**Kick-off: walking ring spinner, 3 lb class**

Our arena team needs a new combat robot for the 3 lb class: a ring spinner, in which a toothed ring turns round a flat chassis. It shuffles on powered feet, because the team wants a walker. We build two a year, counting the spare.

**Class and size**
- At most 1,361 g ready to fight.
- Swept circle within 310 mm, for our transit case. Overall height within 45 mm, feet included.

**Weapon**
- At least 40 m/s at the tooth's tip and 180 J stored.
- Full speed within 8 s on open floor, and within 1.5 s when the chassis is braced against a wall or an opponent.

**Movement**
- At least 1.2 m/s on a wooden floor with joints and scars up to 1 mm high. It must also walk upside down.

**Power**
- 14.8 V nominal, to suit our chargers, and 562 W continuous. One charge lasts a three-minute match.

**Loads**
- A 200 g hit: 1,700 N sideways or 1,050 N vertically between weapon and chassis, and 180 N from the battery on its surroundings.
- A hand pressing on the lid with 100 N, and a key pressing on the power switch with 100 N.

**Event rules**
- A removable weapon lock, a power cut worked from outside, a visible sign of power, and a full stop when the radio signal is lost.

**Pits**
- Battery changed between matches without opening the lid. Weapon bearings replaced with hand tools.

Cost matters less than grams: treat it as a premium product for its size, but use ordinary trade suppliers.

We are a small robot workshop with manual and CNC machine tools, printers, and a bench for electronics. Outside firms offer sheet cutting, forming, casting, moulding, grinding, heat treatment, coating and circuit boards, and catalogue suppliers cover motors, bearings and fasteners.

The designer's answer:

## What the mass limit leaves for the weapon

I give the ring about a third of the robot, 0.46 kg. At a mean radius of 98 mm its inertia is 0.46 × 0.098² = 0.0044 kg m². At 3,000 rpm (314 rad/s) it stores ½ × 0.0044 × 314² = 217 J, and a tip at 140.3 mm moves at 44 m/s.

The floor limits the spin-up. Feet about 60 mm from the axis, under 13.3 N of weight and at a friction of 0.4, resist 0.3 N m. On open floor the controller therefore ramps the ring at 0.25 N m: 0.0044 × 314 / 0.25 = 5.5 s. Braced, 1.5 s needs at least 0.92 N m.

## Main choices

| Question | Chosen | Alternative, and why it loses |
|---|---|---|
| Carrying the ring | 12 radial and 16 axial small bearings, about 110 g with axles, pins and nuts | One thin-section bearing, 6.35 mm square at 180 mm: about 140 g before its mounts, and one dent stops it |
| Driving the ring | Four motors with rubber tyres in its bore | Two motors: 17 A each for the same torque, so twice the copper heat, and two worn tyres would grip with only 1.2 N m. Gear teeth would carry a hit into the rotors |
| Teeth | One, with a counterweight | Two: at 1.44 m/s and 50 turns a second each bites 14 mm, against 29 mm |
| Feet a side | Four, a quarter turn apart | Three: the chassis bobs 1.25 mm a step, against 0.73 mm |
| Structure | Two aluminium plates on a printed core | The 130 g or so of nylon would weigh about 360 g in aluminium |

## A ring that runs on its own steel

The tooth ring is 450 HB wear steel, ground from 6 mm plate to 5.3 mm, with tracks of 4.4 mm for the axial rollers. Its bore is ground to 175.3 mm. Aluminium bands above and below guard the rollers, and the lower one takes the lock, but no roller load crosses a bolted joint in the ring. Acetal spacers stop the bands fretting on the steel. A crescent reaching 107.8 mm balances the tooth.

Twelve 696 bearings stand 0.15 mm clear of the bore as drawn; printed seats place their axles' upper ends, so the gap is to be gauged. With clearance, the nearest one takes four to five times the average: 4 to 5 × 1,700 / 12 = 570 to 710 N, against a static rating near 670 N. Eight 684 bearings above take an upward hit and eight below a downward one: if it is central, 131 N each of 225 N.

Bearing speed fixes the motor winding. At 1,100 rpm/V a full 16.8 V pack turns the ring at no more than 3,530 rpm. The 684s then reach 72,000 rpm of about 79,000 in oil, and the 696s 41,000 of about 50,000 in grease. The 684s' 9% margin rests on an estimated limit, which their maker must confirm. A 1,400 rpm/V winding would take the 684s to 92,000.

## Tyres that slip before the motors suffer

A 33.5 mm tyre in the 175.3 mm bore gives 5.23 to 1. A motor makes 0.0087 N m per amp, so four give 1.5 N m at 8.5 A each and 1.8 N m at 10 A.

Each motor swings on a sprung carrier. The spring pushes with 24 N, and the pivot lies where drag eases the tyre: 24 / 1.68 = 14.3 N of contact force. At a friction of 0.6 the four tyres hold 4 × 0.6 × 14.3 × 0.0877 = 3.0 N m, above the peak drive. In a hit they slip, which caps each motor at 0.14 N m. After 0.8 mm of wear the spring still gives 19 N and the grip is 2.4 N m.

## Walking on eccentrics

A camshaft with a 2.5 mm throw moves four feet, each forked over a fixed guide pin. One turn makes four steps of about 4 mm. At 5,400 rpm that is 16 mm × 90 = 1.44 m/s.

The 4:1 planetary gearmotor gives 0.035 N m, or 14 N of push a side. Lifting half the robot takes at most 6.7 N × 2.5 mm = 0.017 N m. Its 4 mm shaft is also the feet's axle, held at the far end by a flanged bearing.

Each foot has a spiked sole on both edges. The soles reach 3.2 mm beyond the plates, and 2.4 mm at hand-over. Two skids support the battery end.

## Materials and processes for two robots a year

Nothing here repays a mould or a die.

| Pieces | Material | Process and what it asks |
|---|---|---|
| Plates, hatch | 7075-T6, 1.5 mm | Laser-cut, drilled, tumbled, painted; flat outlines |
| Core, rims, cover, frames, combs, switch guide | PA12 | Printed; threads in melted-in inserts, 3.1 mm plate holes to absorb scatter |
| Tooth ring | 450 HB steel | Laser-cut, drilled; faces, tracks, bore and point ground |
| Bands, axles, mounts, roller pins | 7075-T6 | Turned; notch in the lower band milled |
| Eccentrics | 7075-T6 | Turned, flat in the bore broached |
| Feet | Titanium grade 2, 1.5 mm | Laser-cut, bearing seat finished afterwards |
| Drive blocks | Acetal | Milled, 4 mm thick |
| Carriers; bushes | 5052-H32; brass | Laser-cut and bent; turned |
| Tyres | NBR | Turned from tube, bonded |
| Ring spacers; skids; guide pins | Acetal; acetal; phosphor bronze | Laser-cut; turned; turned |

Motors, gearmotors, bearings, controllers, receiver, fan, switch, plugs and pack are bought.

## Current, leads and air

The supply is sized for a continuous 4 × 8.5 + 2 × 2 = 38 A, through a 40 A screw switch in the plus lead that cuts every drive. The gearmotors are rated at 2 A and take 4 A only in bursts, so the weapon motors carry the rest: at 7.5 A each, only 34 A or 503 W would last. Bursts reach 48 A. The power board feeds a four-in-one weapon controller and two drive controllers. Motor leads arch under the lid, clear of the rotors. The receiver sits under the plastic cover, because metal plates would shield it. A fan draws air through the cover onto the weapon controller.

## Building it and getting back in

1. Fit the axial rollers in the rims. Screw the lower rim, core and axles to the bottom plate.
2. Fit the electronics, the two drive units and their frames, then the sprung motors.
3. Put on the radial rollers and shims, and lower the ring over the chamfered tyres. Insert the lock.
4. Fit the switch guide and cover, then the top plate with its rim. Twelve flanged nuts clamp it down.
5. Load the pack from below and close the hatch.

For new radial rollers, the lid comes off and the bearings lift from their axles. The axial ones come out with their rims, the lower rim once the ring is off and the sprung tyres are pressed inward.

## Verdict on the brief

| Target | Result |
|---|---|
| 1,361 g | To be weighed: estimate 1,360 g, about 1 g spare, before the radial rollers and the ring grow |
| 310 mm swept, 45 mm high | Met: 281 mm; 38.4 mm over the feet |
| 40 m/s, 180 J | 44 m/s and 217 J at 14.8 V. At 3.3 V a cell the no-load limits are 40.8 m/s and 186 J, so the end of a match is to be tested |
| 8 s open, 1.5 s braced | 5.5 s and 0.9 s before drag; to be tested |
| 1.2 m/s, 1 mm joints | 1.44 m/s without slip, to be tested; 2.0 mm under the screw heads, and the skids have 1 mm chamfers |
| Upside down | To be tested: there are no skids on top, so the battery end drags on the lid's screw heads. If they catch on a joint, the lid needs skids too |
| 14.8 V, 562 W | To be tested: 4 × 8.5 + 2 × 2 = 38 A, and 38 × 14.8 = 562 W. At 8.5 A the weapon motors' copper heats 28% more than at 7.5 A, so the heat of motors and supply path is to be tested |
| Three minutes | To be tested: an estimated 10 A average uses 0.5 of the 0.68 Ah that the pack gives |
| 1,700 N sideways | Missed at the upper estimate: 710 N on a 670 N roller. The radial rollers must be of a size rated for at least 800 N, as 710 N is an estimate. The side ones already run 0.4 mm from the drive units' end bearings, so the ring and rims must grow to make room, within the 310 mm, and the added grams must come off elsewhere |
| 1,050 N vertically | Missed at the tooth's tip: the nearest roller takes about 131 × (1 + 2 × 140 / 92) = 530 N of 225 N. A central hit gives 131 N; the printed rims are to be tested. The axial rollers' pins must rest on rubber in the rims, soft enough for the ring to land on the nylon before a roller bears 225 N; a landing will scuff it |
| Battery 180 N, lid 100 N, switch 100 N | To be tested |
| Event rules | Met: detent pin, keyed switch, two lamps. The stop on a lost signal is to be tested |
| Pit work | Battery met: bottom hatch, four screws. The axial bearings slip on 3.98 mm pins; the radial ones' 6 mm axles are drawn without clearance and need a sliding fit |
| Cost | Not costed; ordinary suppliers for the 1,100 rpm/V motors and the gearmotors are still to be found |

The model that follows has neither the larger radial rollers nor the rubber under the axial ones yet. Next:
1. Choose the radial bearings, fit the mounts, ring and rims to them, work out the axles' bending at 710 N, and add up the grams again. This holds up release.
2. Press an axial roller on its rubber in a printed rim, and choose a rubber that lets it sink flush below 225 N. This holds up release too.
3. Check the heat of motors and supply path with the weapon motors at 8.5 A each, which the controller's 10 A limit allows. This holds up release too.

These weak spots stay open:
- A full bite loads the rollers several times beyond the 200 g case, so they are wear parts. Its force must be worked out and the new rollers sized for it, unless the team agrees to replace them.
- A flat landing can overload the camshaft's end bearing and the gearbox's output bearing. They are wear parts too, until the load of a drop is worked out and stronger ones are chosen.
- The eccentrics have only 0.5 mm on their thin side; its stress in a landing has to be calculated.
- A full countersink would leave only 0.3 mm of land in 1.5 mm sheet, so the plate screws stand 0.4 mm proud, to be tried on a scarred floor.

design.py (build123d, millimetres) builds the pieces and their assembly, and ends with product, the parts list, where each made piece names the folder of its shop programs. Its other words: bodies: what moves as one, the first standing still; joins: how the copies of a body hold; joints: a tree, each at 0 in the pose drawn; loose: taken away before the rest moves; loops: pins that close a linkage; couples: gears, screws, belts and cables; followers: pushed along until they touch; rolls: how it runs on the floor; springs: their two ends; cables: drawn only; order: each copy with the way it comes from, and how far; show: about six seconds of the product at work; along: threaded on before the wire is fixed; yearly: how many are made in a year; spec: the ratings, loads, sizes and flows of such a product; drives: what moves each axis; tools: tool points with their payload; balances: it walks, flies, swims or balances. Part 1 of 3:

FILE: design.py
"""Ring spinner of the 3 lb combat class: a toothed ring turns round a flat chassis that shuffles on two banks of four spiked feet."""
import math

from build123d import *


def polar(r, angle):
    return r * math.cos(math.radians(angle)), r * math.sin(math.radians(angle))


def both_sides(angles):
    """Angles of the right half and their mirror images, anticlockwise from the right drive unit."""
    return sorted({round(b % 360, 1) for a in angles for b in (a, 180 - a)})


def mirrored(*places):
    return [(side * x, y) for x, y in places for side in (1, -1)]


# Chassis
Z_BOTTOM = 3  # ground clearance; 2.4 where one foot hands over to the next
BODY_H = 32
PLATE_T = 1.5
Z_FLOOR = Z_BOTTOM + PLATE_T
Z_TOP = Z_BOTTOM + BODY_H
Z_DECK = Z_TOP - PLATE_T
RIM_R, RIM_BORE_R, RIM_EDGE, RIM_WALL, BRIM_H = 98.7, 88, 1.5, 2, 3.2
PLATE_R = 95
GAP = 0.2  # round printed and inlaid pieces
LEAD_IN = 0.3
SCALLOP_R, SCALLOP_CIRCLE_R = 3, 95.3
SCALLOP_ANGLES = both_sides([4.3, 41, 78.5, -7.7, -45, -82.5])
LOBE_SCALLOP_ANGLES = both_sides([20.8, 61.3, -25.3, -65.4])
LOBE_R = 7
RIM_SCREW_R = 92
RIM_SCREW_ANGLES = both_sides([0, 8.3, 26, 31.3, 51, 56.2, 73.8, 90, -12.5, -30.2, -35.5, -55, -60.3, -77.7, -90])
RIM_SCREWS = [polar(RIM_SCREW_R, a) for a in RIM_SCREW_ANGLES]

# Fasteners
SCREW_D, SCREW_PITCH, SCREW_HEAD, SCREW_HOLE = 2.5, 0.45, 4.7, 2.7  # ISO 14581 M2.5
PLATE_HOLE = 3.1  # ISO 273 coarse: every screw finds its insert in the printed rims, and the heads then draw the nylon true
HEAD_EDGE = 0.4  # the head's round edge stands so far out of a countersink of the head's own size
M2_PITCH, M2_HEAD, M2_HEAD_EDGE, M2_HOLE, M3_HOLE = 0.4, 3.8, 0.3, 2.2, 3.4
INSERT_L, LONG_INSERT_L, INSERT_SEAT_D = 3, 4, SCREW_D + 1
BOSS_R = 3.5
PIN_SEAT_D = 1.95  # for a 2 mm pin, pressed into acetal

# Ring; its own x axis runs through the tooth's tip. All rollers and tyres run on the steel; the bands only guard them
RING_Z, RING_POSE = Z_BOTTOM + 19, -54
RING_R, LIP_R = 101.3, 99.5
BORE_R = 87.65  # ground, 0.15 clear of the rollers
TOOTH_PLATE_T, TOOTH_T, CUSHION_T, BAND_H = 6, 5.3, 1.5, 5.8  # the plate is ground on both faces
TRACK_T = 4.4  # inside the bands both faces are ground deeper, which keeps the wired robot within its class
BAND_BORE_R, WEB_T, LOWER_WEB_T, LOWER_LIP_R = 96, 2.5, 1.2, 99.9
STACK_HALF = TOOTH_T / 2 + CUSHION_T
CUSHION_R = 100.8
TOOTH_TIP, TIP_R, REACH = (142.6, -1.4), 1.6, 140.3  # the sharp corner, its rounding, and what is left
TOOTH_BACK = [(112.5, 45), (58, 81.5)]
TOOTH_FACE = [(121, 9.6), (99, 10.6)]
ROOT_R = 4.5
EYE_POINT, EYE_BACK, EYE_HEEL, EYE_FLOOR_R, EYE_R = (121.5, 20.6), [(103, 42.8), (70, 66.5)], (90, 22.8), 97, 2.2
BEVEL_X, BEVEL_LAND, BEVEL_ANGLE = 141, 2.4, 10  # the point is ground from both faces
WEIGHT_R, WEIGHT_OFFSET, WEIGHT_ANGLE = 99.6, 8.2, 196  # the crescent that balances the tooth
RING_HOLE_R = 97.9
RING_SCREWS = [polar(RING_HOLE_R, angle + half) for angle in (60, 86, 112, 138, 164) for half in (0, 180)]  # M2, from below; none is near the tooth's root
LOCK_ANGLE, LOCK_D, LOCK_L, LOCK_TIP_R, LOCK_TRAVEL = 98, 3, 17, 85, 50  # a 3 mm detent pin, through a notch in the lower band into the lower rim
LOCK_SEAT_D, LOCK_NOTCH_W, LOCK_NOTCH_DEEP = 3.2, 3.4, 3
Z_LOCK = RING_Z - STACK_HALF - BAND_H + LOCK_NOTCH_DEEP - LOCK_NOTCH_W / 2

# Radial rollers: 696 bearings, on the axles of the twelve mounts
MOUNT_CIRCLE_R = 80
MOUNT_ANGLES = both_sides([0, 23.3, 59, 90, -27.3, -63, -90])
MOUNTS = [polar(MOUNT_CIRCLE_R, a) for a in MOUNT_ANGLES]
MOUNT_TURNS = [35, 107, 114, 105, 115, 61, 119, 37, 33, 68, 117, 101]  # where each comes tight on its thread
FLANGE_D, FLANGE_T, MOUTH_D = 18, 1.2, 6.4
SPANNER_HOLE, SPANNER_R = 2.2, 7
ROLLER = (6, 15, 5)  # bore, outside, width
STUD_D, STUD_PITCH, STUD_THREAD_L = 4, 0.7, 7
BARREL_D, BARREL_PILOT_D, BARREL_PILOT_L = 8, 4.05, 2  # its face reaches past the corner of the roller's inner ring
ROLLER_SHIM = (BARREL_D, STUD_D, 0.5)  # DIN 988, picked from 0.1 to 1 to suit the printed core's height
BARREL_L = Z_DECK - RING_Z - ROLLER[2] / 2 - ROLLER_SHIM[2]
AXLE_FLATS, AXLE_FOOT_H, AXLE_WAIST_D, AXLE_COLLAR_H, AXLE_TAP_L = 7, 5, 5.5, 1.5, 5.5  # the hexagon foot is keyed in the core
AXLE_SHOULDER = RING_Z - ROLLER[2] / 2 - Z_FLOOR
AXLE_L = 28.5
SEAT_R, SEAT_T, SEAT_ARM_W = 8.8, 2, 12  # the rim's pad under each flange
Z_SEAT = Z_DECK - SEAT_T

# Axial rollers: 684 bearings on headed pins in both rims; they run on the two tracks of the tooth ring
AXIAL = (4, 9, 4)
AXIAL_R = 92
AXIAL_ANGLES = both_sides([15.5, 66.5, -20, -70.7])
LOWER_RIM_SCREWS = [polar(RIM_SCREW_R, a) for a in RIM_SCREW_ANGLES if any(abs(a - roller) < 11 for roller in AXIAL_ANGLES)]  # one on either side of each roller
AXIAL_WINDOW = 4.8
END_PLAY, ROLLER_PROUD = 0.4, 0.4  # the ring's float, and how far the rollers stand out of the towers on which it lands in an overload
TOWER_R, TOWER_W, LAND_D, LAND_H = 95.5, 12.4, 5.4, 0.3  # a land on each cheek touches the inner ring only
Z_UPPER_AXIAL = RING_Z + TRACK_T / 2 + END_PLAY + AXIAL[1] / 2
Z_LOWER_AXIAL = RING_Z - TRACK_T / 2 - AXIAL[1] / 2
RIM_PIN_SEAT_D = 4.2  # a push fit as printed; its play adds 0.2 to the ring's float
PIN_D, PIN_L, PIN_HEAD_D, PIN_HEAD_T, PIN_HEAD_R = 3.98, 7.6, 6, 0.9, 87.9  # loose: the core's wall stands behind the heads

# Weapon motors: 2207 outrunners on sprung swing arms
OPENING_D = 23
OPENING_ANGLES = both_sides([41, -45.5])
OPENINGS = [polar(70.5, a) for a in OPENING_ANGLES]
MOTOR_CIRCLE_R = 71  # with new tyres
MOTOR_ANGLES = both_sides([41, -45.2])
MOTORS = [polar(MOTOR_CIRCLE_R, a) for a in MOTOR_ANGLES]
MOTOR_LEAD_TURNS = [225, 135, 135, 225]  # the way the leads leave, from the outward radius
Z_MOTOR = Z_FLOOR + 7
BELL_D, MOTOR_H, MOTOR_HUB_D, MOTOR_NOSE_D, MOTOR_NOSE_H = 27.9, 19.2, 9, 4.5, 0.8
MOTOR_BASE_D, MOTOR_BASE_T, MOTOR_PCD, STATOR_D, STATOR_H = 24, 3.5, 16, 22, 7
MOTOR_LEAD_R, MOTOR_LEAD_Z = 14.5, 2
TYRE_D, TYRE_BORE, TYRE_H, TYRE_LEAD_IN = 33.5, 28, 6, 1  # the spring flattens it 0.1 on the bore
CARRIER_T, CARRIER_EAR_R, CARRIER_BEND_R = 2, 3.7, 2
CARRIER_PIVOT, CARRIER_GUIDE = CARRIER_EARS = [polar(19.5, angle) for angle in (-104, 104)]  # on this side the drag of a hit eases the tyre, so that it slips
CARRIER_SWING = (-1.5, 2.4)  # 0.5 inward, and 0.8 outward as the tyre wears
HEEL_L, HEEL_W = 20.5, 8  # the heel turns up, so that the spring pushes in the tyre's own plane
BUSH_D, BUSH_HEAD_D, BUSH_HEAD_T, BUSH_FLOAT, PIVOT_SEAT_D = 4.2, 7, 0.8, 0.25, 4.25
SPRING_D, SPRING_WIRE, SPRING_COILS, SPRING_FREE, SPRING_L = 6, 0.8, 5, 12, 8  # 5.9 N/mm: 24 N on a new tyre, 19 N on a worn one
CUP_D, CUP_MOUTH, PILLAR_W, PILLAR_L, HEEL_SCREW_AT = 9, 23.2, 4, 9.5, 17  # the spring's seat in the core, inward from the motor's axis
Z_CARRIER = Z_MOTOR - CARRIER_T

# Drive units: four feet on eccentrics a quarter turn apart, each forked over a guide pin. Along the shaft, sizes count outward from the inner block's inner face
DRIVE_X, DRIVE_Y, DRIVE_Z = 46.8, -4, Z_BOTTOM + BODY_H / 2
BLOCK_L, BLOCK_H, BLOCK_T = 41, 31, 4
EAR_L, EAR_H, EAR_RELIEF_R = 2.2, 16, 1.1
FEET, FOOT_T, FOOT_PITCH = 4, 1.5, 4.5
THROW, CAM_POSES = 2.5, (158, 338)
SOLE_R, SPIKES, SPIKE_STEP, SPIKE_H, SPIKE_LAND = 16.7, 7, 9.6, 1.6, 0.6  # a sole on either edge: it walks upside down too
FOOT_WAIST, FORK_TIP = (10, 4), (17.3, 3.8)
GUIDE_AT, GUIDE_PIN_D, GUIDE_PIN_L, GUIDE_SEAT_D, GUIDE_SEAT_DEEP = 14, 3, 23, 2.95, 2.7  # blind seats shut the pin in
CAM_BEARING, CAM_D, CAM_SEAT_D = (10, 15, 4), 10.005, 14.99  # 6700 on a k5 eccentric, pressed into the foot
CAM_ANGLES, CAM_PLAY = (45, 135), 0.015  # from the shaft's flat to the throw; turned over, the two kinds give the other two phases
COMB_T, COMB_BORE, COMB_RIB, COMB_RIB_H, COMB_RIB_Y = 2, 21, 1.4, 4, 8.5
DRIVE_W = 2 * BLOCK_T + FEET * FOOT_PITCH
FOOT_PLANES = [BLOCK_T + (FOOT_PITCH - COMB_T) / 2 + k * FOOT_PITCH for k in range(FEET)]
CROSS_PINS = [(x, y) for x in (18.2, -18.2) for y in (13, -13)]
CROSS_PIN_D, CROSS_PIN_L = 2, 24
COMB_PLAY = 0.4  # of the printed combs on their pins: ISO 273 medium
SHIM = (8, 4, 0.3)  # DIN 988, at both ends of the eccentrics
SHIMS_AT = (FOOT_PLANES[0] - FOOT_PITCH / 2 - SHIM[2], FOOT_PLANES[-1] + FOOT_PITCH / 2)
END_BEARING, END_BEARING_AT = (4, 11, 4), SHIMS_AT[1] + SHIM[2]  # F694
END_FLANGE_D, END_FLANGE_T = 12.5, 1  # its flange stops on the outer block
RECESS_DEEP, RELIEF_W, RELIEF_DEEP = 1.7, 8, 0.7
GEARMOTOR_D, GEARBOX_L, CAN_L = 16, 11, 20
GEARMOTOR_PILOT, PILOT_L, GEARMOTOR_PCD, SHAFT_D, SHAFT_FLAT, SHAFT_L = 7, 2.6, 12, 4, 3.5, 25  # the shaft is the feet's axle, and takes the landings
PILOT_SEAT_D, BEARING_SEAT_D, FLANGE_SEAT_D = 7.05, 10.95, 13
FACE_SCREWS = [polar(GEARMOTOR_PCD / 2, 45 + 90 * k) for k in range(4)]
FRAME_X0, FRAME_X1, FRAME_L, FRAME_NOTCH_R = 42.4, 74.5, 45.4, 5.3
Z_FRAME = Z_TOP - 6
FRAME_SCREWS = mirrored(*[(DRIVE_X + DRIVE_W / 2 + x, DRIVE_Y + y) for x in (5.4, -5.4) for y in (24.6, -24.6)])  # into the frames' legs, from below

# Cover
COVER_BACK_Y, COVER_BACK_R, COVER_FRONT_R, COVER_WAIST_R = 30, 70, 67, 22.5
COVER_SIDE = [(33.6, 40), (33.6, 12.5), (34.6, 8.7), (34.6, -15.6), (33.6, -19.5), (33.6, -70)]
GRILLE_Y, GRILLE_EYE_D, GRILLE_FIRST_R, GRILLE_PITCH, GRILLE_SLOT, GRILLE_SPOKE = -46.5, 3, 4.2, 3.8, 2.2, 1.5
VENT_X, VENT_Y, VENT_PITCH, VENT_W, VENT_H = 17.4, -3.7, 5.4, 4.7, 3.7
COVER_FRONT_PEGS, COVER_REAR_PEGS = mirrored((13, -69.5)), mirrored((14, 19.8))
COVER_PROPS, COVER_SPINE_W = mirrored((28, -28.2)), 39
COVER_TAB_T, PEG_D = 1.5, 2.4
PEG_SEAT_D, PEG_SLOT_L, PEG_SEAT_DEEP, PEG_WALL = 2.8, 3.6, 3.5, 1  # the front pegs locate the cover, and the rear ones stand in slots
SWITCH_AT, GUIDE_D, GUIDE_BORE = (39, -20.3), 4.8, 3.3  # the bore passes a 2.5 hexagon key
LAMPS, LAMP_HOLE_D = mirrored((18.6, -78.4)), 4.5

# Inside
BUS_VOLTS, WEAPON_KV = 14.8, 1100  # on a full pack the ring can't pass 3550 rpm
WEAPON_AMPS, WEAPON_PEAK_AMPS, DRIVE_AMPS = 8.5, 10, 2  # for each motor; the controllers limit bursts to 10 A for a weapon motor and 4 A for a drive motor
CORE_R, WALL, FLOOR_T, POST_W = 86.8, 1.2, 1, 7
Z_TRAY = Z_FLOOR + FLOOR_T
BAY_R, SOCKET_R = 8.1, 5.6  # round each radial roller, and round its axle's foot
PLATE_WINDOWS = [((0, GRILLE_Y), 22, 40), *[(place, *size) for centre, size in (((20, -4), (32, 38)), ((24, GRILLE_Y), (18, 22)), ((18, -78), (19, 10))) for place in mirrored(centre)]]  # in the bottom plate; the core's floor closes them
VENT_HOLE_D = 26  # in plate and floor, under each weapon motor
PACK_L, PACK_W, PACK_H, PACK_Y = 60, 30, 26, 53
PAD_T = 2  # foam, squeezed to 1.5
BAY_L, BAY_Y0, BAY_Y1, PACK_STOP_W = 61.4, 24, 68.7, 4.5
HATCH_SCREWS = mirrored((11, 72), (7, 20.7))  # unlike pairs: the hatch fits one way only
HATCH_EAR_R = 4
PLUG_W, PLUG_T, PLUG_PITCH, PLUG_PAIR_L = 15.6, 8.1, 7.2, 24  # XT60
PLUG_SHROUD_T, PLUG_PLAY = 0.8, 0.15  # the pins hold the plug; its nose stands clear of the shroud
PLUG_AT = (4, 29, Z_FLOOR + PLUG_W / 2)
MR30_W, MR30_T, MR30_PITCH, MR30_SOCKET_H, MR30_PLUG_H = 11.2, 5.2, 3.5, 7, 5.5
SKIDS = mirrored((23, 77.5))  # at the pack's end only: the feet always bear nine tenths of the weight
SKID_D, SKID_T, SKID_STEM_D, SKID_SINK = 11, Z_BOTTOM, 6, 1
STACK_PITCH, STACK_SPACER = 30.5, 3  # the 30.5 square of flight controller stacks
STACK_HOLES = [(x * STACK_PITCH / 2, y * STACK_PITCH / 2) for x in (1, -1) for y in (1, -1)]
BOARD_W, BOARD_Y0, BOARD_Y1, BOARD_T, BOARD_HOLE, BOARD_CORNER = 50, -19.5, 45.5, 1.6, 3.2, 2
Z_BOARD = Z_FLOOR + LONG_INSERT_L + 0.5
Z_ESC = Z_BOARD + BOARD_T + STACK_SPACER
ESC_W, ESC_L, ESC_FET_PITCH = 49, 40, 4.2
ESC_SOCKETS = mirrored((21.5, 6.2), (21.5, -6.2))
BOARD_PADS = {"supply": (21, 24.5), "weapon": (4, 23), "drive": (9, 41.6), "socket": (11, 30.5), "lamp": (7, -16.5)}  # right half
HEAVY_PAD_HOLE, XT30_PITCH, LAMP_PITCH = 3.75, 5, 2.54
DRIVE_ESC_AT, DRIVE_ESC = (24, 11.5), (12, 18, 4)
RECEIVER_AT, RECEIVER = (0, 10, Z_TOP - 12), (19, 12, 4)
SWITCH_W, SWITCH_H, Z_SWITCH, SWITCH_TAB_L, SWITCH_TAB_Y = 12.7, 6.4, Z_TOP - 14.4, 4.5, 3.2
Z_LAMP = Z_TOP - 12
FAN_S, FAN_T, FAN_P, FAN_BORE, FAN_HUB, FAN_STANDOFF = 35, 7, 29, 33, 16, 4
FAN_HOLES = [(x * FAN_P / 2, GRILLE_Y + y * FAN_P / 2) for x in (1, -1) for y in (1, -1)]
Z_FAN = Z_DECK - FAN_STANDOFF - FAN_T

UP = (Align.CENTER, Align.CENTER, Align.MIN)
DOWN = (Align.CENTER, Align.CENTER, Align.MAX)


def level(z):
    return Plane.XY.offset(z)


def radial(r, angles, z=0):
    """Places on a circle, each with its x axis pointing outward."""
    return [Location((*polar(r, a), z), (0, 0, a)) for a in angles]


def spoke(r, angle, z):
    """A place whose z axis points outward along a radius."""
    return Location(Plane((*polar(r, angle), z), x_dir=(*polar(1, angle + 90), 0), z_dir=(*polar(1, angle), 0)))


def at(places, z, flip=False):
    return [Location((x, y, z), (180 * flip, 0, 0)) for x, y in places]


def section(points):
    """The half section (radius, z) of a turned piece."""
    with BuildSketch(Plane.XZ) as half:
        with BuildLine():
            Polyline(*points, close=True)
        make_face()
    return half.sketch


def corners(sketch):
    """The vertices at which an outline has a kink."""
    ends = [(edge.position_at(end), edge.tangent_at(end)) for edge in sketch.edges() for end in (0, 1)]
    found = []
    for vertex in sketch.vertices():
        ways = [way for point, way in ends if (point - Vector(vertex)).length < 1e-4]
        if len(ways) == 2 and abs(ways[0].dot(ways[1])) < 0.999:
            found.append(vertex)
    return found


def nearest(shapes, x, y):
    return shapes.sort_by_distance((x, y, 0))[0]


CARRIER_PLACES = radial(MOTOR_CIRCLE_R, MOTOR_ANGLES, Z_CARRIER)
CARRIER_SCREWS = [tuple((place * Pos(ear)).position)[:2] for place in CARRIER_PLACES for ear in CARRIER_EARS]
HEEL_SCREWS = [polar(MOTOR_CIRCLE_R - HEEL_SCREW_AT, a) for a in MOTOR_ANGLES]
WELLS = mirrored((DRIVE_X + DRIVE_W / 2, DRIVE_Y))
BOTTOM_SCREWS = LOWER_RIM_SCREWS + FRAME_SCREWS + HEEL_SCREWS

# ---------------------------------------------------------------- plates and rims


def plate_outline(lobes, grow=0):
    """The scalloped edge by which a plate keys into its rim."""
    with BuildSketch() as outline:
        Circle(PLATE_R + grow)
        with Locations(*radial(SCALLOP_CIRCLE_R, SCALLOP_ANGLES + LOBE_SCALLOP_ANGLES * lobes)):
            Circle(SCALLOP_R - grow, mode=Mode.SUBTRACT)
        if lobes:
            with Locations(*radial(AXIAL_R, AXIAL_ANGLES)):
                Circle(LOBE_R - grow, mode=Mode.SUBTRACT)
        fillet(corners(outline), 1.2 + grow)
    return outline.sketch


def cover_outline(grow=0):
    with BuildSketch() as outline:
        with BuildLine():
            Polyline(*[(-x - grow, y) for x, y in COVER_SIDE], *[(x + grow, y) for x, y in COVER_SIDE[::-1]], close=True)
        make_face()
        Circle(COVER_FRONT_R + grow, mode=Mode.INTERSECT)
        with Locations((0, COVER_BACK_Y - COVER_BACK_R)):
            Circle(COVER_BACK_R + grow, mode=Mode.INTERSECT)
        with Locations(*OPENINGS[2:]):
            Circle(COVER_WAIST_R - grow, mode=Mode.SUBTRACT)
        fillet(corners(outline), 2.5 + grow)
    return outline.sketch


def frame_outline(side, grow=0):
    with BuildSketch() as outline:
        with Locations((side * (FRAME_X0 + FRAME_X1) / 2, DRIVE_Y)):
            Rectangle(FRAME_X1 - FRAME_X0 + 2 * grow, FRAME_L + 2 * grow)
        with Locations((side * SWITCH_AT[0], SWITCH_AT[1])):
            Circle(FRAME_NOTCH_R - grow, mode=Mode.SUBTRACT)
        fillet(corners(outline), 1 + grow)
    return outline.sketch


def hatch_outline(grow=0):
    with BuildSketch() as outline:
        with Locations((0, (BAY_Y0 + BAY_Y1) / 2)):
            Rectangle(BAY_L + 2 * grow, BAY_Y1 - BAY_Y0 + 2 * grow)
        for x, y in HATCH_SCREWS:
            with Locations((x, y + math.copysign(HATCH_EAR_R, PACK_Y - y))):
                SlotCenterToCenter(2 * HATCH_EAR_R, 2 * (HATCH_EAR_R + grow), rotation=90)
        fillet(corners(outline), 1.5)
    return outline.sketch


def top_plate_blank():
    with BuildSketch() as blank:
        add(plate_outline(lobes=True))
        add([cover_outline(GAP / 2), frame_outline(1, GAP), frame_outline(-1, GAP)], mode=Mode.SUBTRACT)
        with Locations(*MOUNTS):
            Circle(FLANGE_D / 2 + GAP / 2, mode=Mode.SUBTRACT)
        with Locations(*OPENINGS):
            Circle(OPENING_D / 2, mode=Mode.SUBTRACT)
        with Locations(*LAMPS):
            Circle(LAMP_HOLE_D / 2, mode=Mode.SUBTRACT)
        with Locations(SWITCH_AT):
            Circle((GUIDE_D + GAP) / 2, mode=Mode.SUBTRACT)
        for angle in AXIAL_ANGLES:  # no sliver is left between a lobe and its mount
            lobe = Vector(polar(AXIAL_R, angle))
            mount = min(map(Vector, MOUNTS), key=lambda m: (m - lobe).length)
            with Locations(Location((lobe + mount) / 2, (0, 0, math.degrees(math.atan2((lobe - mount).Y, (lobe - mount).X))))):
                Rectangle(8, 5, mode=Mode.SUBTRACT)
        with Locations(*mirrored((MOUNTS[-1][0] - 1.5, DRIVE_Y - FRAME_L / 2))):  # nor between a drive unit's frame and its mount
            Rectangle(6, 6, mode=Mode.SUBTRACT)
    return blank.sketch


def make_top_plate():
    with BuildPart() as plate:
        extrude(top_plate_blank(), PLATE_T, dir=(0, 0, 1))
        with Locations(*at(RIM_SCREWS, PLATE_T)):
            CounterSinkHole(PLATE_HOLE / 2, SCREW_HEAD / 2, counter_sink_angle=90)
    return plate.part


def bottom_plate_blank():
    with BuildSketch() as blank:
        add(plate_outline(lobes=False))
        add(hatch_outline(GAP), mode=Mode.SUBTRACT)
        with Locations(*WELLS):
            RectangleRounded(DRIVE_W + 1.2, BLOCK_L + 1.2, 1.2, mode=Mode.SUBTRACT)
        with Locations(*MOTORS):
            Circle(VENT_HOLE_D / 2, mode=Mode.SUBTRACT)
        for place, wide, long in PLATE_WINDOWS:
            with Locations(place):
                RectangleRounded(wide, long, 4, mode=Mode.SUBTRACT)
        with Locations(*SKIDS):
            Circle((SKID_STEM_D + GAP) / 2, mode=Mode.SUBTRACT)
    return blank.sketch


def make_bottom_plate():
    with BuildPart() as plate:  # of the top plate's sheet
        extrude(bottom_plate_blank(), PLATE_T, dir=(0, 0, 1))
        with Locations(*at(BOTTOM_SCREWS + MOUNTS, 0, flip=True)):
            CounterSinkHole(PLATE_HOLE / 2, SCREW_HEAD / 2, counter_sink_angle=90)
    return plate.part


def make_battery_hatch():
    with BuildPart() as hatch:
        extrude(hatch_outline(), PLATE_T, dir=(0, 0, 1))
        with Locations(*at(HATCH_SCREWS, 0, flip=True)):
            CounterSinkHole(PLATE_HOLE / 2, SCREW_HEAD / 2, counter_sink_angle=90)
    return hatch.part


def roller_pocket(way):
    """The room of an axial roller and its pin, about a radial z axis; it is open toward the ring, along y."""
    long, seat, mouth = AXIAL[1] + 4 * GAP, RIM_PIN_SEAT_D / 2, RIM_BORE_R - AXIAL_R
    with BuildPart() as pocket:
        with BuildSketch():
            with Locations((0, way * long / 2)):
                SlotCenterToCenter(long, long, rotation=90)
            Circle(LAND_D / 2, mode=Mode.SUBTRACT)
        extrude(amount=AXIAL_WINDOW / 2, both=True)
        Cylinder(LAND_D / 2, AXIAL_WINDOW - 2 * LAND_H)
        revolve(section([(0, mouth - LEAD_IN), (seat + 2 * LEAD_IN, mouth - LEAD_IN), (seat, mouth + LEAD_IN), (seat, -mouth), (0, -mouth)]), Axis.Z)
    return pocket.part


def towers(z, angles, wide):
    """The plan of a rim's towers, which reach in between the bands."""
    with BuildSketch(level(z)) as plan:
        with Locations(*radial(AXIAL_R, angles)):
            Rectangle(12, wide)
        Circle(TOWER_R, mode=Mode.INTERSECT)
    return plan.sketch


def make_upper_rim():
    under, tower_end = Z_DECK - INSERT_L - 0.5, Z_UPPER_AXIAL - AXIAL[1] / 2 + ROLLER_PROUD
    with BuildPart() as rim:
        with BuildSketch(level(Z_TOP - BRIM_H)):
            Circle(RIM_R)
        extrude(amount=BRIM_H)
        fillet(rim.edges().group_by(Axis.Z)[-1], RIM_EDGE)
        with Locations((0, 0, under)):
            Cylinder(TOWER_R, Z_DECK - under, align=UP)
        extrude(towers(tower_end, AXIAL_ANGLES, TOWER_W), under - tower_end, dir=(0, 0, 1))
        chamfer(rim.edges().group_by(Axis.Z)[0], LEAD_IN)  # leads the towers into the upper band
        with BuildSketch(level(Z_DECK)):  # the top plate lies flush in it
            add(plate_outline(lobes=True, grow=GAP))
        extrude(amount=PLATE_T, dir=(0, 0, 1), mode=Mode.SUBTRACT)
        with Locations((0, 0, Z_DECK)):
            Cylinder(RIM_BORE_R, BODY_H, align=DOWN, mode=Mode.SUBTRACT)
        with BuildSketch(level(Z_SEAT)):  # seats of the mounts, collars of the motor openings
            with Locations(*MOUNTS):
                Circle(SEAT_R)
            with Locations(*radial(RIM_BORE_R - 2, MOUNT_ANGLES + OPENING_ANGLES)):
                Rectangle(7, SEAT_ARM_W)
            with Locations(*OPENINGS):
                Circle(OPENING_D / 2 + 2.5)
                Circle(OPENING_D / 2, mode=Mode.SUBTRACT)
        extrude(amount=SEAT_T)
        with Locations(*radial(RIM_BORE_R + 1, MOUNT_ANGLES, under)):  # each seat is as deep as the rim where it holds the lid down
            Box(RIM_BORE_R + 1 - MOUNT_CIRCLE_R, SEAT_ARM_W, Z_DECK - under, align=(Align.MAX, Align.CENTER, Align.MIN))
        with Locations(*at(MOUNTS, Z_DECK)):
            Cylinder(FLANGE_D / 2 + GAP, PLATE_T, align=UP, mode=Mode.SUBTRACT)
            Cylinder(BARREL_D / 2 + 1.3, 2 * SEAT_T, align=DOWN)
            CounterSinkHole(BARREL_D / 2 + GAP / 2, BARREL_D / 2 + 0.6, counter_sink_angle=90)
        with Locations(*RIM_SCREWS):
            Hole(INSERT_SEAT_D / 2)
        with Locations(*radial(AXIAL_R, AXIAL_ANGLES, Z_TOP)):
            Box(AXIAL_WINDOW, AXIAL_WINDOW, 2 * PLATE_T, align=DOWN, mode=Mode.SUBTRACT)
        with Locations(*[spoke(AXIAL_R, a, Z_UPPER_AXIAL) for a in AXIAL_ANGLES]):
            add(roller_pocket(-1), mode=Mode.SUBTRACT)
        with Locations(*[spoke(PIN_HEAD_R, a, Z_UPPER_AXIAL) for a in AXIAL_ANGLES]):  # the way in for the pins' heads
            Cylinder(PIN_HEAD_D / 2 + GAP, 2 * SEAT_R, align=DOWN, mode=Mode.SUBTRACT)
    return rim.part


def make_lower_rim():
    top, tower_end = Z_LOCK - LOCK_NOTCH_W / 2, Z_LOWER_AXIAL + AXIAL[1] / 2 - ROLLER_PROUD
    with BuildPart() as rim:
        with BuildSketch(level(Z_BOTTOM)):
            Circle(RIM_R)
        extrude(amount=top - Z_BOTTOM)
        fillet(rim.edges().group_by(Axis.Z)[0], RIM_EDGE)
        with BuildSketch(level(Z_BOTTOM)):  # the bottom plate lies flush in it
            add(plate_outline(lobes=False, grow=GAP))
        extrude(amount=PLATE_T, dir=(0, 0, 1), mode=Mode.SUBTRACT)
        with BuildSketch(level(Z_FLOOR + WALL)):  # hollow between the towers
            Circle(RIM_R - RIM_WALL)
            with Locations(*radial(RIM_R - RIM_WALL, [*AXIAL_ANGLES, LOCK_ANGLE])):
                Rectangle(4, 4, mode=Mode.SUBTRACT)
        extrude(amount=top, mode=Mode.SUBTRACT)
        extrude(towers(Z_FLOOR, AXIAL_ANGLES, TOWER_W), tower_end - Z_FLOOR, dir=(0, 0, 1))
        extrude(towers(Z_FLOOR, [LOCK_ANGLE], 3 * LOCK_D), Z_LOCK + 1.5 * LOCK_D - Z_FLOOR, dir=(0, 0, 1))  # takes the weapon lock
        with Locations(*at(LOWER_RIM_SCREWS, Z_FLOOR)):
            Cylinder(BOSS_R, INSERT_L + 0.5, align=UP)
            Hole(INSERT_SEAT_D / 2)
        Hole(RIM_BORE_R)
        with Locations(*[spoke(AXIAL_R, a, Z_LOWER_AXIAL) for a in AXIAL_ANGLES]):
            add(roller_pocket(1), mode=Mode.SUBTRACT)
        with Locations(spoke(TOWER_R, LOCK_ANGLE, Z_LOCK)):
            Cylinder(LOCK_SEAT_D / 2, LOCK_L, align=DOWN, mode=Mode.SUBTRACT)
            Cone(LOCK_SEAT_D / 2, LOCK_SEAT_D / 2 + 0.5, 0.5, align=DOWN, mode=Mode.SUBTRACT)
    return rim.part


STACK_SCREWS = [(x, GRILLE_Y + y) for x, y in STACK_HOLES]
EAR_SLOTS = mirrored(*[(DRIVE_X + x, DRIVE_Y) for x in (BLOCK_T / 2, DRIVE_W - BLOCK_T / 2)])
LEG_W = DRIVE_W - 2 * BLOCK_T - 4 * GAP
SPRING_SEAT_R = MOTOR_CIRCLE_R - HEEL_L - SPRING_L


def make_core():
    """The tub between the plates: it carries the axles, drive units, motors, pack and boards."""
    shelf, ear_seat = RING_Z - ROLLER[2] / 2 - 0.6, DRIVE_Z - EAR_H / 2
    bay_y, bay_w = (BAY_Y0 + BAY_Y1) / 2, BAY_Y1 - BAY_Y0
    mouth_r, plug_y = MOTOR_CIRCLE_R - CUP_MOUTH, PLUG_AT[1]
    with BuildPart() as core:
        with BuildSketch(level(Z_FLOOR)):  # the floor keeps the boards off the plate
            Circle(CORE_R)
            with Locations(*MOTORS):
                Circle(VENT_HOLE_D / 2, mode=Mode.SUBTRACT)
        extrude(amount=FLOOR_T)
        with BuildSketch(level(Z_FLOOR)):  # outer wall
            Circle(CORE_R)
            Circle(CORE_R - WALL, mode=Mode.SUBTRACT)
        extrude(amount=shelf - Z_FLOOR)
        with BuildSketch(level(shelf)):  # its posts carry the lid and keep the upper rollers' pins in
            with Locations(*radial(CORE_R, AXIAL_ANGLES)):
                Rectangle(4 * WALL, POST_W)
            Circle(CORE_R, mode=Mode.INTERSECT)
            Circle(CORE_R - WALL, mode=Mode.SUBTRACT)
        extrude(amount=Z_DECK - shelf)
        with Locations(spoke(CORE_R, LOCK_ANGLE, Z_LOCK)):  # room for the lock's tip
            Cylinder(LOCK_D, 4 * WALL, mode=Mode.SUBTRACT)
        with Locations(*radial(MOUNT_CIRCLE_R, MOUNT_ANGLES, Z_FLOOR)):  # a socket round each axle's foot
            Cylinder(SOCKET_R, AXLE_FOOT_H, align=UP)
            Box(CORE_R - WALL / 2 - MOUNT_CIRCLE_R, SOCKET_R, AXLE_FOOT_H, align=(Align.MIN, Align.CENTER, Align.MIN))
        with Locations(*at(WELLS, Z_FLOOR)):  # wells of the drive units
            Box(DRIVE_W + 2 * (GAP + WALL), FRAME_L + 2 * (GAP + WALL), ear_seat + 2 - Z_FLOOR, align=UP)
        with BuildSketch(level(Z_FLOOR)):  # battery bay
            with Locations((0, bay_y)):
                RectangleRounded(BAY_L + 2 * WALL, bay_w + 2 * WALL, 2)
        extrude(amount=Z_DECK - Z_FLOOR)
        with Locations(*radial(mouth_r, MOTOR_ANGLES, Z_FLOOR)):  # a pillar under each spring's cup, and a foot under the carrier's heel, screwed to the plate
            Box(PILLAR_L, PILLAR_W, RING_Z - Z_FLOOR, align=(Align.MAX, Align.CENTER, Align.MIN))
            Box(CUP_MOUTH - HEEL_SCREW_AT + BOSS_R, HEEL_W, Z_CARRIER - Z_FLOOR, align=(Align.MIN, Align.CENTER, Align.MIN))
        with Locations((SWITCH_AT[0], SWITCH_AT[1], Z_SWITCH - WALL)):  # the switch's cup
            Box(SWITCH_W + 2 * (GAP + WALL), SWITCH_W + 2 * (GAP + WALL), WALL + SWITCH_H - 1, align=UP)
        with Locations(*[(SWITCH_AT[0] + x, SWITCH_AT[1], Z_FLOOR) for x in (-SWITCH_W / 2 + 1, SWITCH_W / 2 - 1)]):  # webs take the key's push to the floor
            Box(1.6, SWITCH_W, Z_SWITCH - Z_FLOOR, align=UP)
        with Locations((0, BAY_Y1, Z_FLOOR)):  # a rib backs the pack's wall
            Box(2, MOUNT_CIRCLE_R - SOCKET_R + 1 - BAY_Y1, shelf - Z_FLOOR, align=(Align.CENTER, Align.MIN, Align.MIN))
        with Locations((0, bay_y)):
            Box(BAY_L, bay_w, 3 * BODY_H, mode=Mode.SUBTRACT)
        with Locations(*[spoke(mouth_r, a, RING_Z) for a in MOTOR_ANGLES]):  # the springs' cups
            Cylinder(CUP_D / 2, mouth_r - SPRING_SEAT_R + 1.4, align=DOWN)
            Cylinder(SPRING_D / 2 + LEAD_IN, mouth_r - SPRING_SEAT_R, align=DOWN, mode=Mode.SUBTRACT)
        with Locations((SWITCH_AT[0], SWITCH_AT[1], Z_SWITCH)):
            Box(SWITCH_W + 2 * GAP, SWITCH_W + 2 * GAP, SWITCH_H, align=UP, mode=Mode.SUBTRACT)
        with Locations((SWITCH_AT[0] - SWITCH_W / 2, SWITCH_AT[1], Z_SWITCH + 1.5)):
            Box(2 * SWITCH_TAB_L, SWITCH_W - 1.5, SWITCH_H, align=UP, mode=Mode.SUBTRACT)
        with Locations(*at(MOUNTS, shelf)):  # room for the rollers and the motors
            Cylinder(BAY_R, BODY_H, align=UP, mode=Mode.SUBTRACT)
        with Locations(*at(MOTORS, Z_MOTOR + MOTOR_BASE_T - 1)):
            Cylinder(TYRE_D / 2 + 1.8, BODY_H, align=UP, mode=Mode.SUBTRACT)
        with BuildSketch(level(Z_FLOOR)):
            with Locations(*radial(MOUNT_CIRCLE_R, MOUNT_ANGLES)):
                RegularPolygon((AXLE_FLATS + GAP) / 2, 6, major_radius=False)
        extrude(amount=AXLE_FOOT_H, mode=Mode.SUBTRACT)
        with Locations(*WELLS):
            Box(DRIVE_W + 2 * GAP, BLOCK_L + 2 * GAP, 3 * BODY_H, mode=Mode.SUBTRACT)
            Box(LEG_W + 2 * GAP, FRAME_L + 2 * (GAP + WALL), 3 * BODY_H, mode=Mode.SUBTRACT)  # the frames' legs stand on the plate
        with Locations(*FRAME_SCREWS):
            Hole(BOSS_R - GAP / 2)
        with Locations(*at(EAR_SLOTS, ear_seat)):
            Box(BLOCK_T + 2 * GAP, FRAME_L + 2 * GAP, BODY_H, align=UP, mode=Mode.SUBTRACT)
        with BuildSketch(Plane.YZ):  # room for the gearmotors
            with Locations((DRIVE_Y, DRIVE_Z + BODY_H / 2)):
                SlotCenterToCenter(BODY_H, GEARMOTOR_D + 2 * GAP, rotation=90)
        extrude(amount=DRIVE_X, both=True, mode=Mode.SUBTRACT)
        with Locations(*at(mirrored(((BAY_L - PACK_STOP_W) / 2, PACK_Y - PACK_W / 2 - LEAD_IN - WALL)), Z_FLOOR)):  # the pack's front stops
            Box(PACK_STOP_W, 2 * WALL, Z_DECK - Z_FLOOR, align=UP)
        with Locations((24, BAY_Y0, Z_DECK)):  # way out for the main leads
            Box(9, 3 * WALL, 7, align=DOWN, mode=Mode.SUBTRACT)
        with Locations((0, BAY_Y0, Z_FLOOR)):  # the mated XT60 lies loose in this pocket, and drops out on its leads when the hatch is off
            Box(PLUG_PAIR_L + 2 * (GAP + WALL), plug_y + PLUG_T / 2 + GAP + WALL - BAY_Y0, PLUG_W + GAP + WALL, align=(Align.CENTER, Align.MIN, Align.MIN))
        with Locations((0, plug_y, Z_FLOOR)):
            Box(PLUG_PAIR_L + 2 * GAP, PLUG_T + 2 * GAP, PLUG_W + GAP, align=UP, mode=Mode.SUBTRACT)
            Box(PLUG_PAIR_L + 4 * WALL, PLUG_T / 2, PLUG_W - WALL, align=UP, mode=Mode.SUBTRACT)
        with Locations((0, (RECEIVER_AT[1] - RECEIVER[1] / 2 + BAY_Y0) / 2, RECEIVER_AT[2])):  # the receiver's shelf
            Box(RECEIVER[0], BAY_Y0 - RECEIVER_AT[1] + RECEIVER[1] / 2, WALL, align=DOWN)
            Box(WALL, BAY_Y0 - RECEIVER_AT[1] + RECEIVER[1] / 2, RECEIVER_AT[2] - Z_FLOOR, align=DOWN)
        with Locations(*at(COVER_FRONT_PEGS, Z_FLOOR)):  # the cover's posts
            Cylinder(PEG_SEAT_D / 2 + PEG_WALL, Z_DECK - COVER_TAB_T - Z_FLOOR, align=UP)
        with Locations(*at(COVER_PROPS, RING_Z)):
            Cylinder(1.4, Z_DECK - COVER_TAB_T - RING_Z, align=UP)
        with Locations(*at([(x, BAY_Y0) for x, y in COVER_REAR_PEGS], Z_DECK - COVER_TAB_T)):
            Box(5, BAY_Y0 - COVER_REAR_PEGS[0][1] + PEG_SLOT_L / 2 + PEG_WALL, 5, align=(Align.CENTER, Align.MAX, Align.MAX))
        with Locations((0, BAY_Y0, Z_DECK - COVER_TAB_T)):  # the cover's spine lies on the bay's wall
            Box(COVER_SPINE_W + 2 * GAP, 3 * WALL, COVER_TAB_T, align=UP, mode=Mode.SUBTRACT)
        with BuildSketch(level(Z_DECK - COVER_TAB_T)):  # seats of the cover's pegs
            with Locations(*COVER_FRONT_PEGS):
                Circle(PEG_SEAT_D / 2)
            with Locations(*COVER_REAR_PEGS):
                SlotOverall(PEG_SLOT_L, PEG_SEAT_D, rotation=90)
        extrude(amount=-PEG_SEAT_DEEP, mode=Mode.SUBTRACT)
        lamp_r, lamp_angles = math.hypot(*LAMPS[0]), [math.degrees(math.atan2(y, x)) for x, y in LAMPS]
        with Locations(*radial(CORE_R - WALL, lamp_angles, Z_FLOOR)):  # the lamps' holders, on arms from the wall
            Box(WALL, 2 * BOSS_R, Z_LAMP + 5 - Z_FLOOR, align=UP)
        with Locations(*radial(lamp_r, lamp_angles, Z_LAMP)):
            Box(CORE_R - WALL / 2 - lamp_r, 2 * BOSS_R, 5, align=(Align.MIN, Align.CENTER, Align.MIN))
            Cylinder(BOSS_R, 5, align=UP)
            Cylinder(1.95, 1, align=UP, mode=Mode.SUBTRACT)
            Cylinder(1.55, 5, align=UP, mode=Mode.SUBTRACT)
        with Locations(*at(CARRIER_SCREWS, Z_FLOOR)):  # bosses for heat-set inserts
            Cylinder(BOSS_R, Z_CARRIER - Z_FLOOR, align=UP)
            Cylinder(INSERT_SEAT_D / 2, Z_CARRIER - Z_FLOOR, align=UP, mode=Mode.SUBTRACT)
        with Locations(*at(STACK_SCREWS, Z_FLOOR)):
            Cylinder(BOSS_R + 0.2, Z_BOARD - Z_FLOOR, align=UP)
            Cylinder(2, Z_BOARD - Z_FLOOR, align=UP, mode=Mode.SUBTRACT)
        with Locations(*at(SKIDS + HATCH_SCREWS + HEEL_SCREWS, Z_FLOOR)):
            Cylinder(BOSS_R - 0.3, INSERT_L + 1, align=UP)
            Cylinder(INSERT_SEAT_D / 2, Z_CARRIER - Z_FLOOR, align=UP, mode=Mode.SUBTRACT)
    return core.part


def make_cover():
    under, grille_r = Z_DECK - COVER_TAB_T, GRILLE_FIRST_R + 3 * GRILLE_PITCH + GRILLE_SLOT / 2
    with BuildPart() as cover:
        with BuildSketch(level(Z_DECK)):
            add(cover_outline(-GAP / 2))
        extrude(amount=PLATE_T, dir=(0, 0, 1))
        with BuildSketch(level(under)):  # twice as thick along its spine and between its props, with tabs that the top plate traps
            Rectangle(COVER_SPINE_W, 2 * PLATE_R)
            with Locations((0, COVER_PROPS[0][1] + 2)):
                RectangleRounded(2 * COVER_PROPS[0][0] + 3, 7, 1)
            add(cover_outline(-GAP / 2), mode=Mode.INTERSECT)
            with Locations(*[(x, y + 3.5) for x, y in COVER_FRONT_PEGS]):
                RectangleRounded(8, 12, 2)
            with Locations(*[(x, y + 5) for x, y in COVER_REAR_PEGS]):
                RectangleRounded(7, 16, 2)
        extrude(amount=COVER_TAB_T, dir=(0, 0, 1))
        with BuildSketch(Plane((0, GRILLE_Y, under))):
            for k in (3, 2, 1, 0):  # four rings of slots; the outer two have eight spokes, the inner two four
                Circle(GRILLE_FIRST_R + k * GRILLE_PITCH + GRILLE_SLOT / 2)
                Circle(GRILLE_FIRST_R + k * GRILLE_PITCH - GRILLE_SLOT / 2, mode=Mode.SUBTRACT)
                for angle in {2: (0, 90), 0: (45, 135)}.get(k, ()):
                    Rectangle(FAN_S, GRILLE_SPOKE, rotation=angle, mode=Mode.SUBTRACT)
            Circle(GRILLE_EYE_D / 2)
            with Locations(*mirrored(*[(VENT_X, VENT_Y - GRILLE_Y + k * VENT_PITCH) for k in (-1, 0, 1)])):
                Rectangle(VENT_W, VENT_H)
        extrude(amount=Z_TOP - under, mode=Mode.SUBTRACT)
        with Locations(*at(COVER_FRONT_PEGS + COVER_REAR_PEGS, under)):
            Cylinder(PEG_D / 2, 2.5, align=DOWN)
        chamfer(cover.edges().group_by(Axis.Z)[0], LEAD_IN)
        with BuildSketch(Plane((0, GRILLE_Y, Z_FAN + FAN_T))):  # a collar, so that the fan draws outside air only
            Circle(grille_r + GAP + WALL)
            Circle(grille_r + GAP, mode=Mode.SUBTRACT)
        extrude(amount=FAN_STANDOFF - COVER_TAB_T)
        with Locations(*at(FAN_HOLES, Z_DECK)):  # the fan's bosses
            Cylinder(BOSS_R - 0.2, FAN_STANDOFF, align=DOWN)
            Cylinder(INSERT_SEAT_D / 2, FAN_STANDOFF, align=DOWN, mode=Mode.SUBTRACT)
    return cover.part


def make_right_wheel_frame():
    with BuildPart() as frame:
        with BuildSketch(level(Z_FRAME)):
            add(frame_outline(1))
        extrude(amount=Z_TOP - Z_FRAME, dir=(0, 0, 1))
        with Locations((FRAME_X0, DRIVE_Y + 5, Z_DECK)):  # ledges that the top plate traps
            Box(4, 28, PLATE_T, align=DOWN)
        with Locations((WELLS[0][0] - 3, DRIVE_Y, Z_DECK)):
            Box(12, FRAME_L + 4, PLATE_T, align=DOWN)
        with Locations(*at(EAR_SLOTS[::2], Z_FRAME)):  # lugs that clamp the blocks' ears on the core
            Box(BLOCK_T, FRAME_L - 0.6, Z_FRAME - DRIVE_Z - EAR_H / 2, align=DOWN)
        with Locations((*WELLS[0], Z_FLOOR)):  # a leg at each end, screwed to the bottom plate
            Box(LEG_W, FRAME_L, Z_FRAME - Z_FLOOR, align=UP)
        with Locations(*at(FRAME_SCREWS[::2], Z_FLOOR)):  # low enough for a motor carrier to swing over them
            Cylinder(BOSS_R - LEAD_IN, INSERT_L + 1, align=UP)
            Cylinder(INSERT_SEAT_D / 2, INSERT_L + 1, align=UP, mode=Mode.SUBTRACT)
        with Locations(WELLS[0]):
            Box(DRIVE_W + 2 * GAP, BLOCK_L + 2 * GAP, 3 * BODY_H, mode=Mode.SUBTRACT)
        chamfer([edge for sole in frame.faces().group_by(Axis.Z)[0] for edge in sole.outer_wire().edges()], LEAD_IN)
        with Locations(MOUNTS[0]):
            Hole(FLANGE_D / 2 + GAP)
    return frame.part


def make_left_wheel_frame():
    with BuildPart() as frame:
        add(mirror(make_right_wheel_frame(), Plane.YZ, mode=Mode.PRIVATE))
    return frame.part


def make_switch_guide():
    deck, top = Z_DECK - Z_SWITCH - SWITCH_H, Z_TOP - Z_SWITCH - SWITCH_H
    with BuildPart() as guide:  # leads the key to the switch and holds that down
        revolve(section([(2.6, 0), (4.5, 0), (4.5, deck), (GUIDE_D / 2, deck), (GUIDE_D / 2, top), (GUIDE_D / 2 - LEAD_IN, top),
                         (GUIDE_BORE / 2, top - 0.8), (GUIDE_BORE / 2, deck - 1), (2.6, deck - 2.1)]), Axis.Z)
    return guide.part


def make_skid():
    top = SKID_T + PLATE_T
    with BuildPart() as skid:
        revolve(section([(SCREW_HEAD / 2 + SKID_SINK, 0), (SKID_D / 2 - 1, 0), (SKID_D / 2, 1), (SKID_D / 2, SKID_T), (SKID_STEM_D / 2, SKID_T), (SKID_STEM_D / 2, top - LEAD_IN),
                         (SKID_STEM_D / 2 - LEAD_IN, top), (SCREW_HOLE / 2, top), (SCREW_HOLE / 2, SKID_SINK + 1)]), Axis.Z)
    return skid.part


def make_battery_pad():
    with BuildPart() as pad:
        with BuildSketch():
            RectangleRounded(PACK_L - 6, PACK_W - 4, 3)
        extrude(amount=PAD_T)
    return pad.part


def make_power_board():
    with BuildPart() as board:
        with BuildSketch():
            with Locations((0, (BOARD_Y0 + BOARD_Y1) / 2)):
                RectangleRounded(BOARD_W, BOARD_Y1 - BOARD_Y0, BOARD_CORNER)
        extrude(amount=BOARD_T)
        with Locations(*STACK_HOLES):
            Hole(BOARD_HOLE / 2)
        with Locations(*mirrored(BOARD_PADS["supply"], BOARD_PADS["weapon"])):
            Hole(HEAVY_PAD_HOLE / 2)
    return board.part

# ---------------------------------------------------------------- ring and rollers


def tooth_ring_blank(stock=0):
    with BuildSketch() as eye:
        with BuildLine():
            ThreePointArc(EYE_POINT, *EYE_BACK)
            Polyline(EYE_BACK[1], EYE_HEEL, EYE_POINT)
        make_face()
        Circle(EYE_FLOOR_R, mode=Mode.SUBTRACT)
        fillet([v for v in corners(eye) if v.Y < EYE_BACK[0][1]], EYE_R)
        fillet(corners(eye), 0.8)
    with BuildSketch() as blank:
        with BuildLine():
            ThreePointArc(TOOTH_TIP, *TOOTH_BACK)
            Line(TOOTH_BACK[1], (0, 0))
            Line((0, 0), TOOTH_FACE[1])
            ThreePointArc(*TOOTH_FACE[::-1], TOOTH_TIP)
        make_face()
        Circle(RING_R)
        with Locations(polar(WEIGHT_OFFSET, WEIGHT_ANGLE)):
            Circle(WEIGHT_R)
        fillet(nearest(blank.vertices(), *TOOTH_TIP), TIP_R)
        fillet(nearest(blank.vertices(), *TOOTH_FACE[1]), ROOT_R)
        add(eye.sketch, mode=Mode.SUBTRACT)
        Circle(BORE_R - stock, mode=Mode.SUBTRACT)
    return blank.sketch


TRACK_SINK = (TOOTH_T - TRACK_T) / 2
LOWER_TRACK = [(BAND_BORE_R, 0), (BAND_BORE_R - TRACK_SINK, TRACK_SINK), (BORE_R + LEAD_IN, TRACK_SINK), (BORE_R, TRACK_SINK + LEAD_IN)]
BORE_PROFILE = [*LOWER_TRACK, *[(r, TOOTH_T - z) for r, z in LOWER_TRACK[::-1]]]


def make_tooth_ring():
    run = 20
    with BuildPart() as ring:
        extrude(tooth_ring_blank(), TOOTH_T, dir=(0, 0, 1))
        with BuildSketch(Plane.XZ.shift_origin((0, 0, TOOTH_T / 2))):
            with BuildLine():
                Polyline((BEVEL_X, BEVEL_LAND / 2), (BEVEL_X, TOOTH_T), (BEVEL_X - run, BEVEL_LAND / 2 + run * math.tan(math.radians(BEVEL_ANGLE))), close=True)
            make_face()
            mirror(about=Plane.XZ)
        extrude(amount=2 * run, both=True, mode=Mode.SUBTRACT)
        revolve(section([(0, 0), *BORE_PROFILE, (0, TOOTH_T)]), Axis.Z, mode=Mode.SUBTRACT)
        with Locations(*RING_SCREWS):
            Hole(M2_HOLE / 2)
    return ring.part


def band_profile(lip_r, web_t, side):
    """The half section of a band, whose lip points up (1) or down (-1) from the cushion's side."""
    return [(r, side * z) for r, z in [(RING_R - LEAD_IN, 0), (RING_R, LEAD_IN), (RING_R, BAND_H - LEAD_IN), (RING_R - LEAD_IN, BAND_H), (lip_r + LEAD_IN, BAND_H),
                                       (lip_r, BAND_H - LEAD_IN), (lip_r, web_t), (BAND_BORE_R, web_t), (BAND_BORE_R, 0)]]


def make_upper_band():
    with BuildPart() as band:
        revolve(section(band_profile(LIP_R, WEB_T, 1)), Axis.Z)
        with Locations(*RING_SCREWS):  # tapped M2
            Hole(1)
    return band.part


def make_lower_band():
    with BuildPart() as band:
        revolve(section(band_profile(LOWER_LIP_R, LOWER_WEB_T, -1)), Axis.Z)
        with Locations(*RING_SCREWS):
            Hole(M2_HOLE / 2)
        with Locations(*radial(RING_R, [LOCK_ANGLE - RING_POSE], LOCK_NOTCH_DEEP - BAND_H)):  # the weapon lock's notch
            Box(2 * (RING_R - BAND_BORE_R), LOCK_NOTCH_W, BAND_H, align=DOWN, mode=Mode.SUBTRACT)
    return band.part


def cushion_blank():
    with BuildSketch() as blank:
        Circle(CUSHION_R)
        Circle(BAND_BORE_R, mode=Mode.SUBTRACT)
        with Locations(*RING_SCREWS):
            Circle(M2_HOLE / 2, mode=Mode.SUBTRACT)
    return blank.sketch


def make_cushion_ring():
    with BuildPart() as cushion:  # a spacer: it keeps a band from fretting on the steel, and lies in no roller's load path
        extrude(cushion_blank(), CUSHION_T, dir=(0, 0, 1))
    return cushion.part


AXLE_TOP = [(AXLE_FLATS / 2 + 0.7, AXLE_SHOULDER), (ROLLER[0] / 2, AXLE_SHOULDER), (ROLLER[0] / 2, AXLE_SHOULDER + ROLLER[2] - 0.6), (ROLLER[0] / 2 - LEAD_IN, AXLE_SHOULDER + ROLLER[2] - LEAD_IN),
            (STUD_D / 2, AXLE_SHOULDER + ROLLER[2] - LEAD_IN), (STUD_D / 2, AXLE_L - 0.5), (STUD_D / 2 - 0.5, AXLE_L)]
AXLE_FOOT_CHAMFER = 0.6


def make_roller_axle():
    outside, waist_top = AXLE_TOP[0][0], AXLE_SHOULDER - AXLE_COLLAR_H
    with BuildPart() as axle:  # from hexagon bar; M4 at the top, tapped M2.5 in the foot
        with BuildSketch():
            RegularPolygon(AXLE_FLATS / 2, 6, major_radius=False)
        extrude(amount=AXLE_L)
        revolve(section([(0, 0), (outside - AXLE_FOOT_CHAMFER - LEAD_IN, 0), (outside, AXLE_FOOT_CHAMFER + LEAD_IN), (outside, AXLE_FOOT_H), (AXLE_WAIST_D / 2, AXLE_FOOT_H),
                         (AXLE_WAIST_D / 2, waist_top), (outside, waist_top), *AXLE_TOP, (0, AXLE_L)]), Axis.Z, mode=Mode.INTERSECT)
        Cylinder(SCREW_D / 2, AXLE_TAP_L, align=UP, mode=Mode.SUBTRACT)
        Cylinder((SCREW_D - SCREW_PITCH) / 2, AXLE_TAP_L + 1, align=UP, mode=Mode.SUBTRACT)
    return axle.part


MOUNT_PROFILE = [(BARREL_D / 2 - LEAD_IN, -BARREL_L), (BARREL_D / 2, LEAD_IN - BARREL_L), (BARREL_D / 2, 0), (FLANGE_D / 2, 0), (FLANGE_D / 2, FLANGE_T - LEAD_IN), (FLANGE_D / 2 - LEAD_IN, FLANGE_T)]


def make_flanged_mount():
    with BuildPart() as mount:  # a long M4 nut: it bottoms on a shim on the roller's inner ring, so that metal alone sets the lid's height
        revolve(section([(0, -BARREL_L), *MOUNT_PROFILE, (0, FLANGE_T)]), Axis.Z)
        with Locations((0, 0, FLANGE_T)):
            CounterSinkHole(STUD_D / 2, MOUTH_D / 2, counter_sink_angle=90)
        with Locations((0, 0, -BARREL_L)):
            Cylinder(BARREL_PILOT_D / 2, BARREL_PILOT_L, align=UP, mode=Mode.SUBTRACT)
        with PolarLocations(SPANNER_R, 3):
            Hole(SPANNER_HOLE / 2)
    return mount.part


PIN_PROFILE = [(PIN_D / 2 - LEAD_IN, PIN_L), (PIN_D / 2, PIN_L - LEAD_IN), (PIN_D / 2, 0), (PIN_HEAD_D / 2, 0), (PIN_HEAD_D / 2, -PIN_HEAD_T)]


def make_roller_pin():
    with BuildPart() as pin:
        revolve(section([(0, PIN_L), *PIN_PROFILE, (0, -PIN_HEAD_T)]), Axis.Z)
    return pin.part


HEEL_FLAT = HEEL_L - CARRIER_T - CARRIER_BEND_R
HEEL_H = RING_Z - Z_CARRIER + HEEL_W / 2


def carrier_blank(heel):
    """The flat of a carrier, with so long a heel."""
    inward, outward = (-math.radians(swing) * math.dist(*CARRIER_EARS) for swing in CARRIER_SWING)
    slot_at = (CARRIER_GUIDE[0] + (inward + outward) / 2, CARRIER_GUIDE[1])
    with BuildSketch() as blank:
        Circle(MOTOR_BASE_D / 2)
        with Locations((CARRIER_PIVOT[0], CARRIER_PIVOT[1] / 2)):
            SlotCenterToCenter(-CARRIER_PIVOT[1], 2 * CARRIER_EAR_R, rotation=90)
        with Locations((slot_at[0], (slot_at[1] + CARRIER_EAR_R) / 2)):
            RectangleRounded(2 * CARRIER_EAR_R + inward - outward, slot_at[1] + CARRIER_EAR_R, CARRIER_EAR_R - 0.1)
        fillet(corners(blank), 2)
        Rectangle(heel, HEEL_W, align=(Align.MAX, Align.CENTER))
        with Locations(slot_at):  # its ends stop the swing
            SlotOverall(inward - outward + BUSH_D, BUSH_D + GAP, mode=Mode.SUBTRACT)
        with PolarLocations(MOTOR_PCD / 2, 4, 0):
            Circle(M3_HOLE / 2, mode=Mode.SUBTRACT)
        Circle(3.5, mode=Mode.SUBTRACT)
    return blank.sketch


def make_motor_carrier():
    with BuildPart() as carrier:
        extrude(carrier_blank(HEEL_FLAT), CARRIER_T, dir=(0, 0, 1))
        with BuildSketch(Plane.XZ):
            with Locations((-HEEL_FLAT, CARRIER_T + CARRIER_BEND_R)):
                Circle(CARRIER_BEND_R + CARRIER_T)
                Circle(CARRIER_BEND_R, mode=Mode.SUBTRACT)
                Rectangle(HEEL_L, HEEL_L, align=Align.MAX, mode=Mode.INTERSECT)
            with Locations((-HEEL_L, CARRIER_T + CARRIER_BEND_R)):
                Rectangle(CARRIER_T, HEEL_H - CARRIER_T - CARRIER_BEND_R, align=Align.MIN)
        extrude(amount=HEEL_W / 2, both=True)
        with Locations(CARRIER_PIVOT):
            Hole(PIVOT_SEAT_D / 2)
        with Locations(Location((-HEEL_L, 0, RING_Z - Z_CARRIER), (0, -90, 0))):  # tapped M2: a screw's head centres the spring
            Hole(1, CARRIER_T + 1)
    return carrier.part


BUSH_L = CARRIER_T + BUSH_FLOAT
BUSH_PROFILE = [(BUSH_D / 2 - GAP, 0), (BUSH_D / 2, GAP), (BUSH_D / 2, BUSH_L), (BUSH_HEAD_D / 2, BUSH_L), (BUSH_HEAD_D / 2, BUSH_L + BUSH_HEAD_T)]


def make_carrier_bush():
    with BuildPart() as bush:  # screwed tight on its insert, it leaves the carrier free
        revolve(section([(SCREW_HOLE / 2, 0), *BUSH_PROFILE, (SCREW_HOLE / 2, BUSH_L + BUSH_HEAD_T)]), Axis.Z)
    return bush.part


def make_carrier_spring():
    with BuildPart() as spring:
        Cylinder(SPRING_D / 2, SPRING_L, align=UP)
        Hole(SPRING_D / 2 - SPRING_WIRE)
    return spring.part
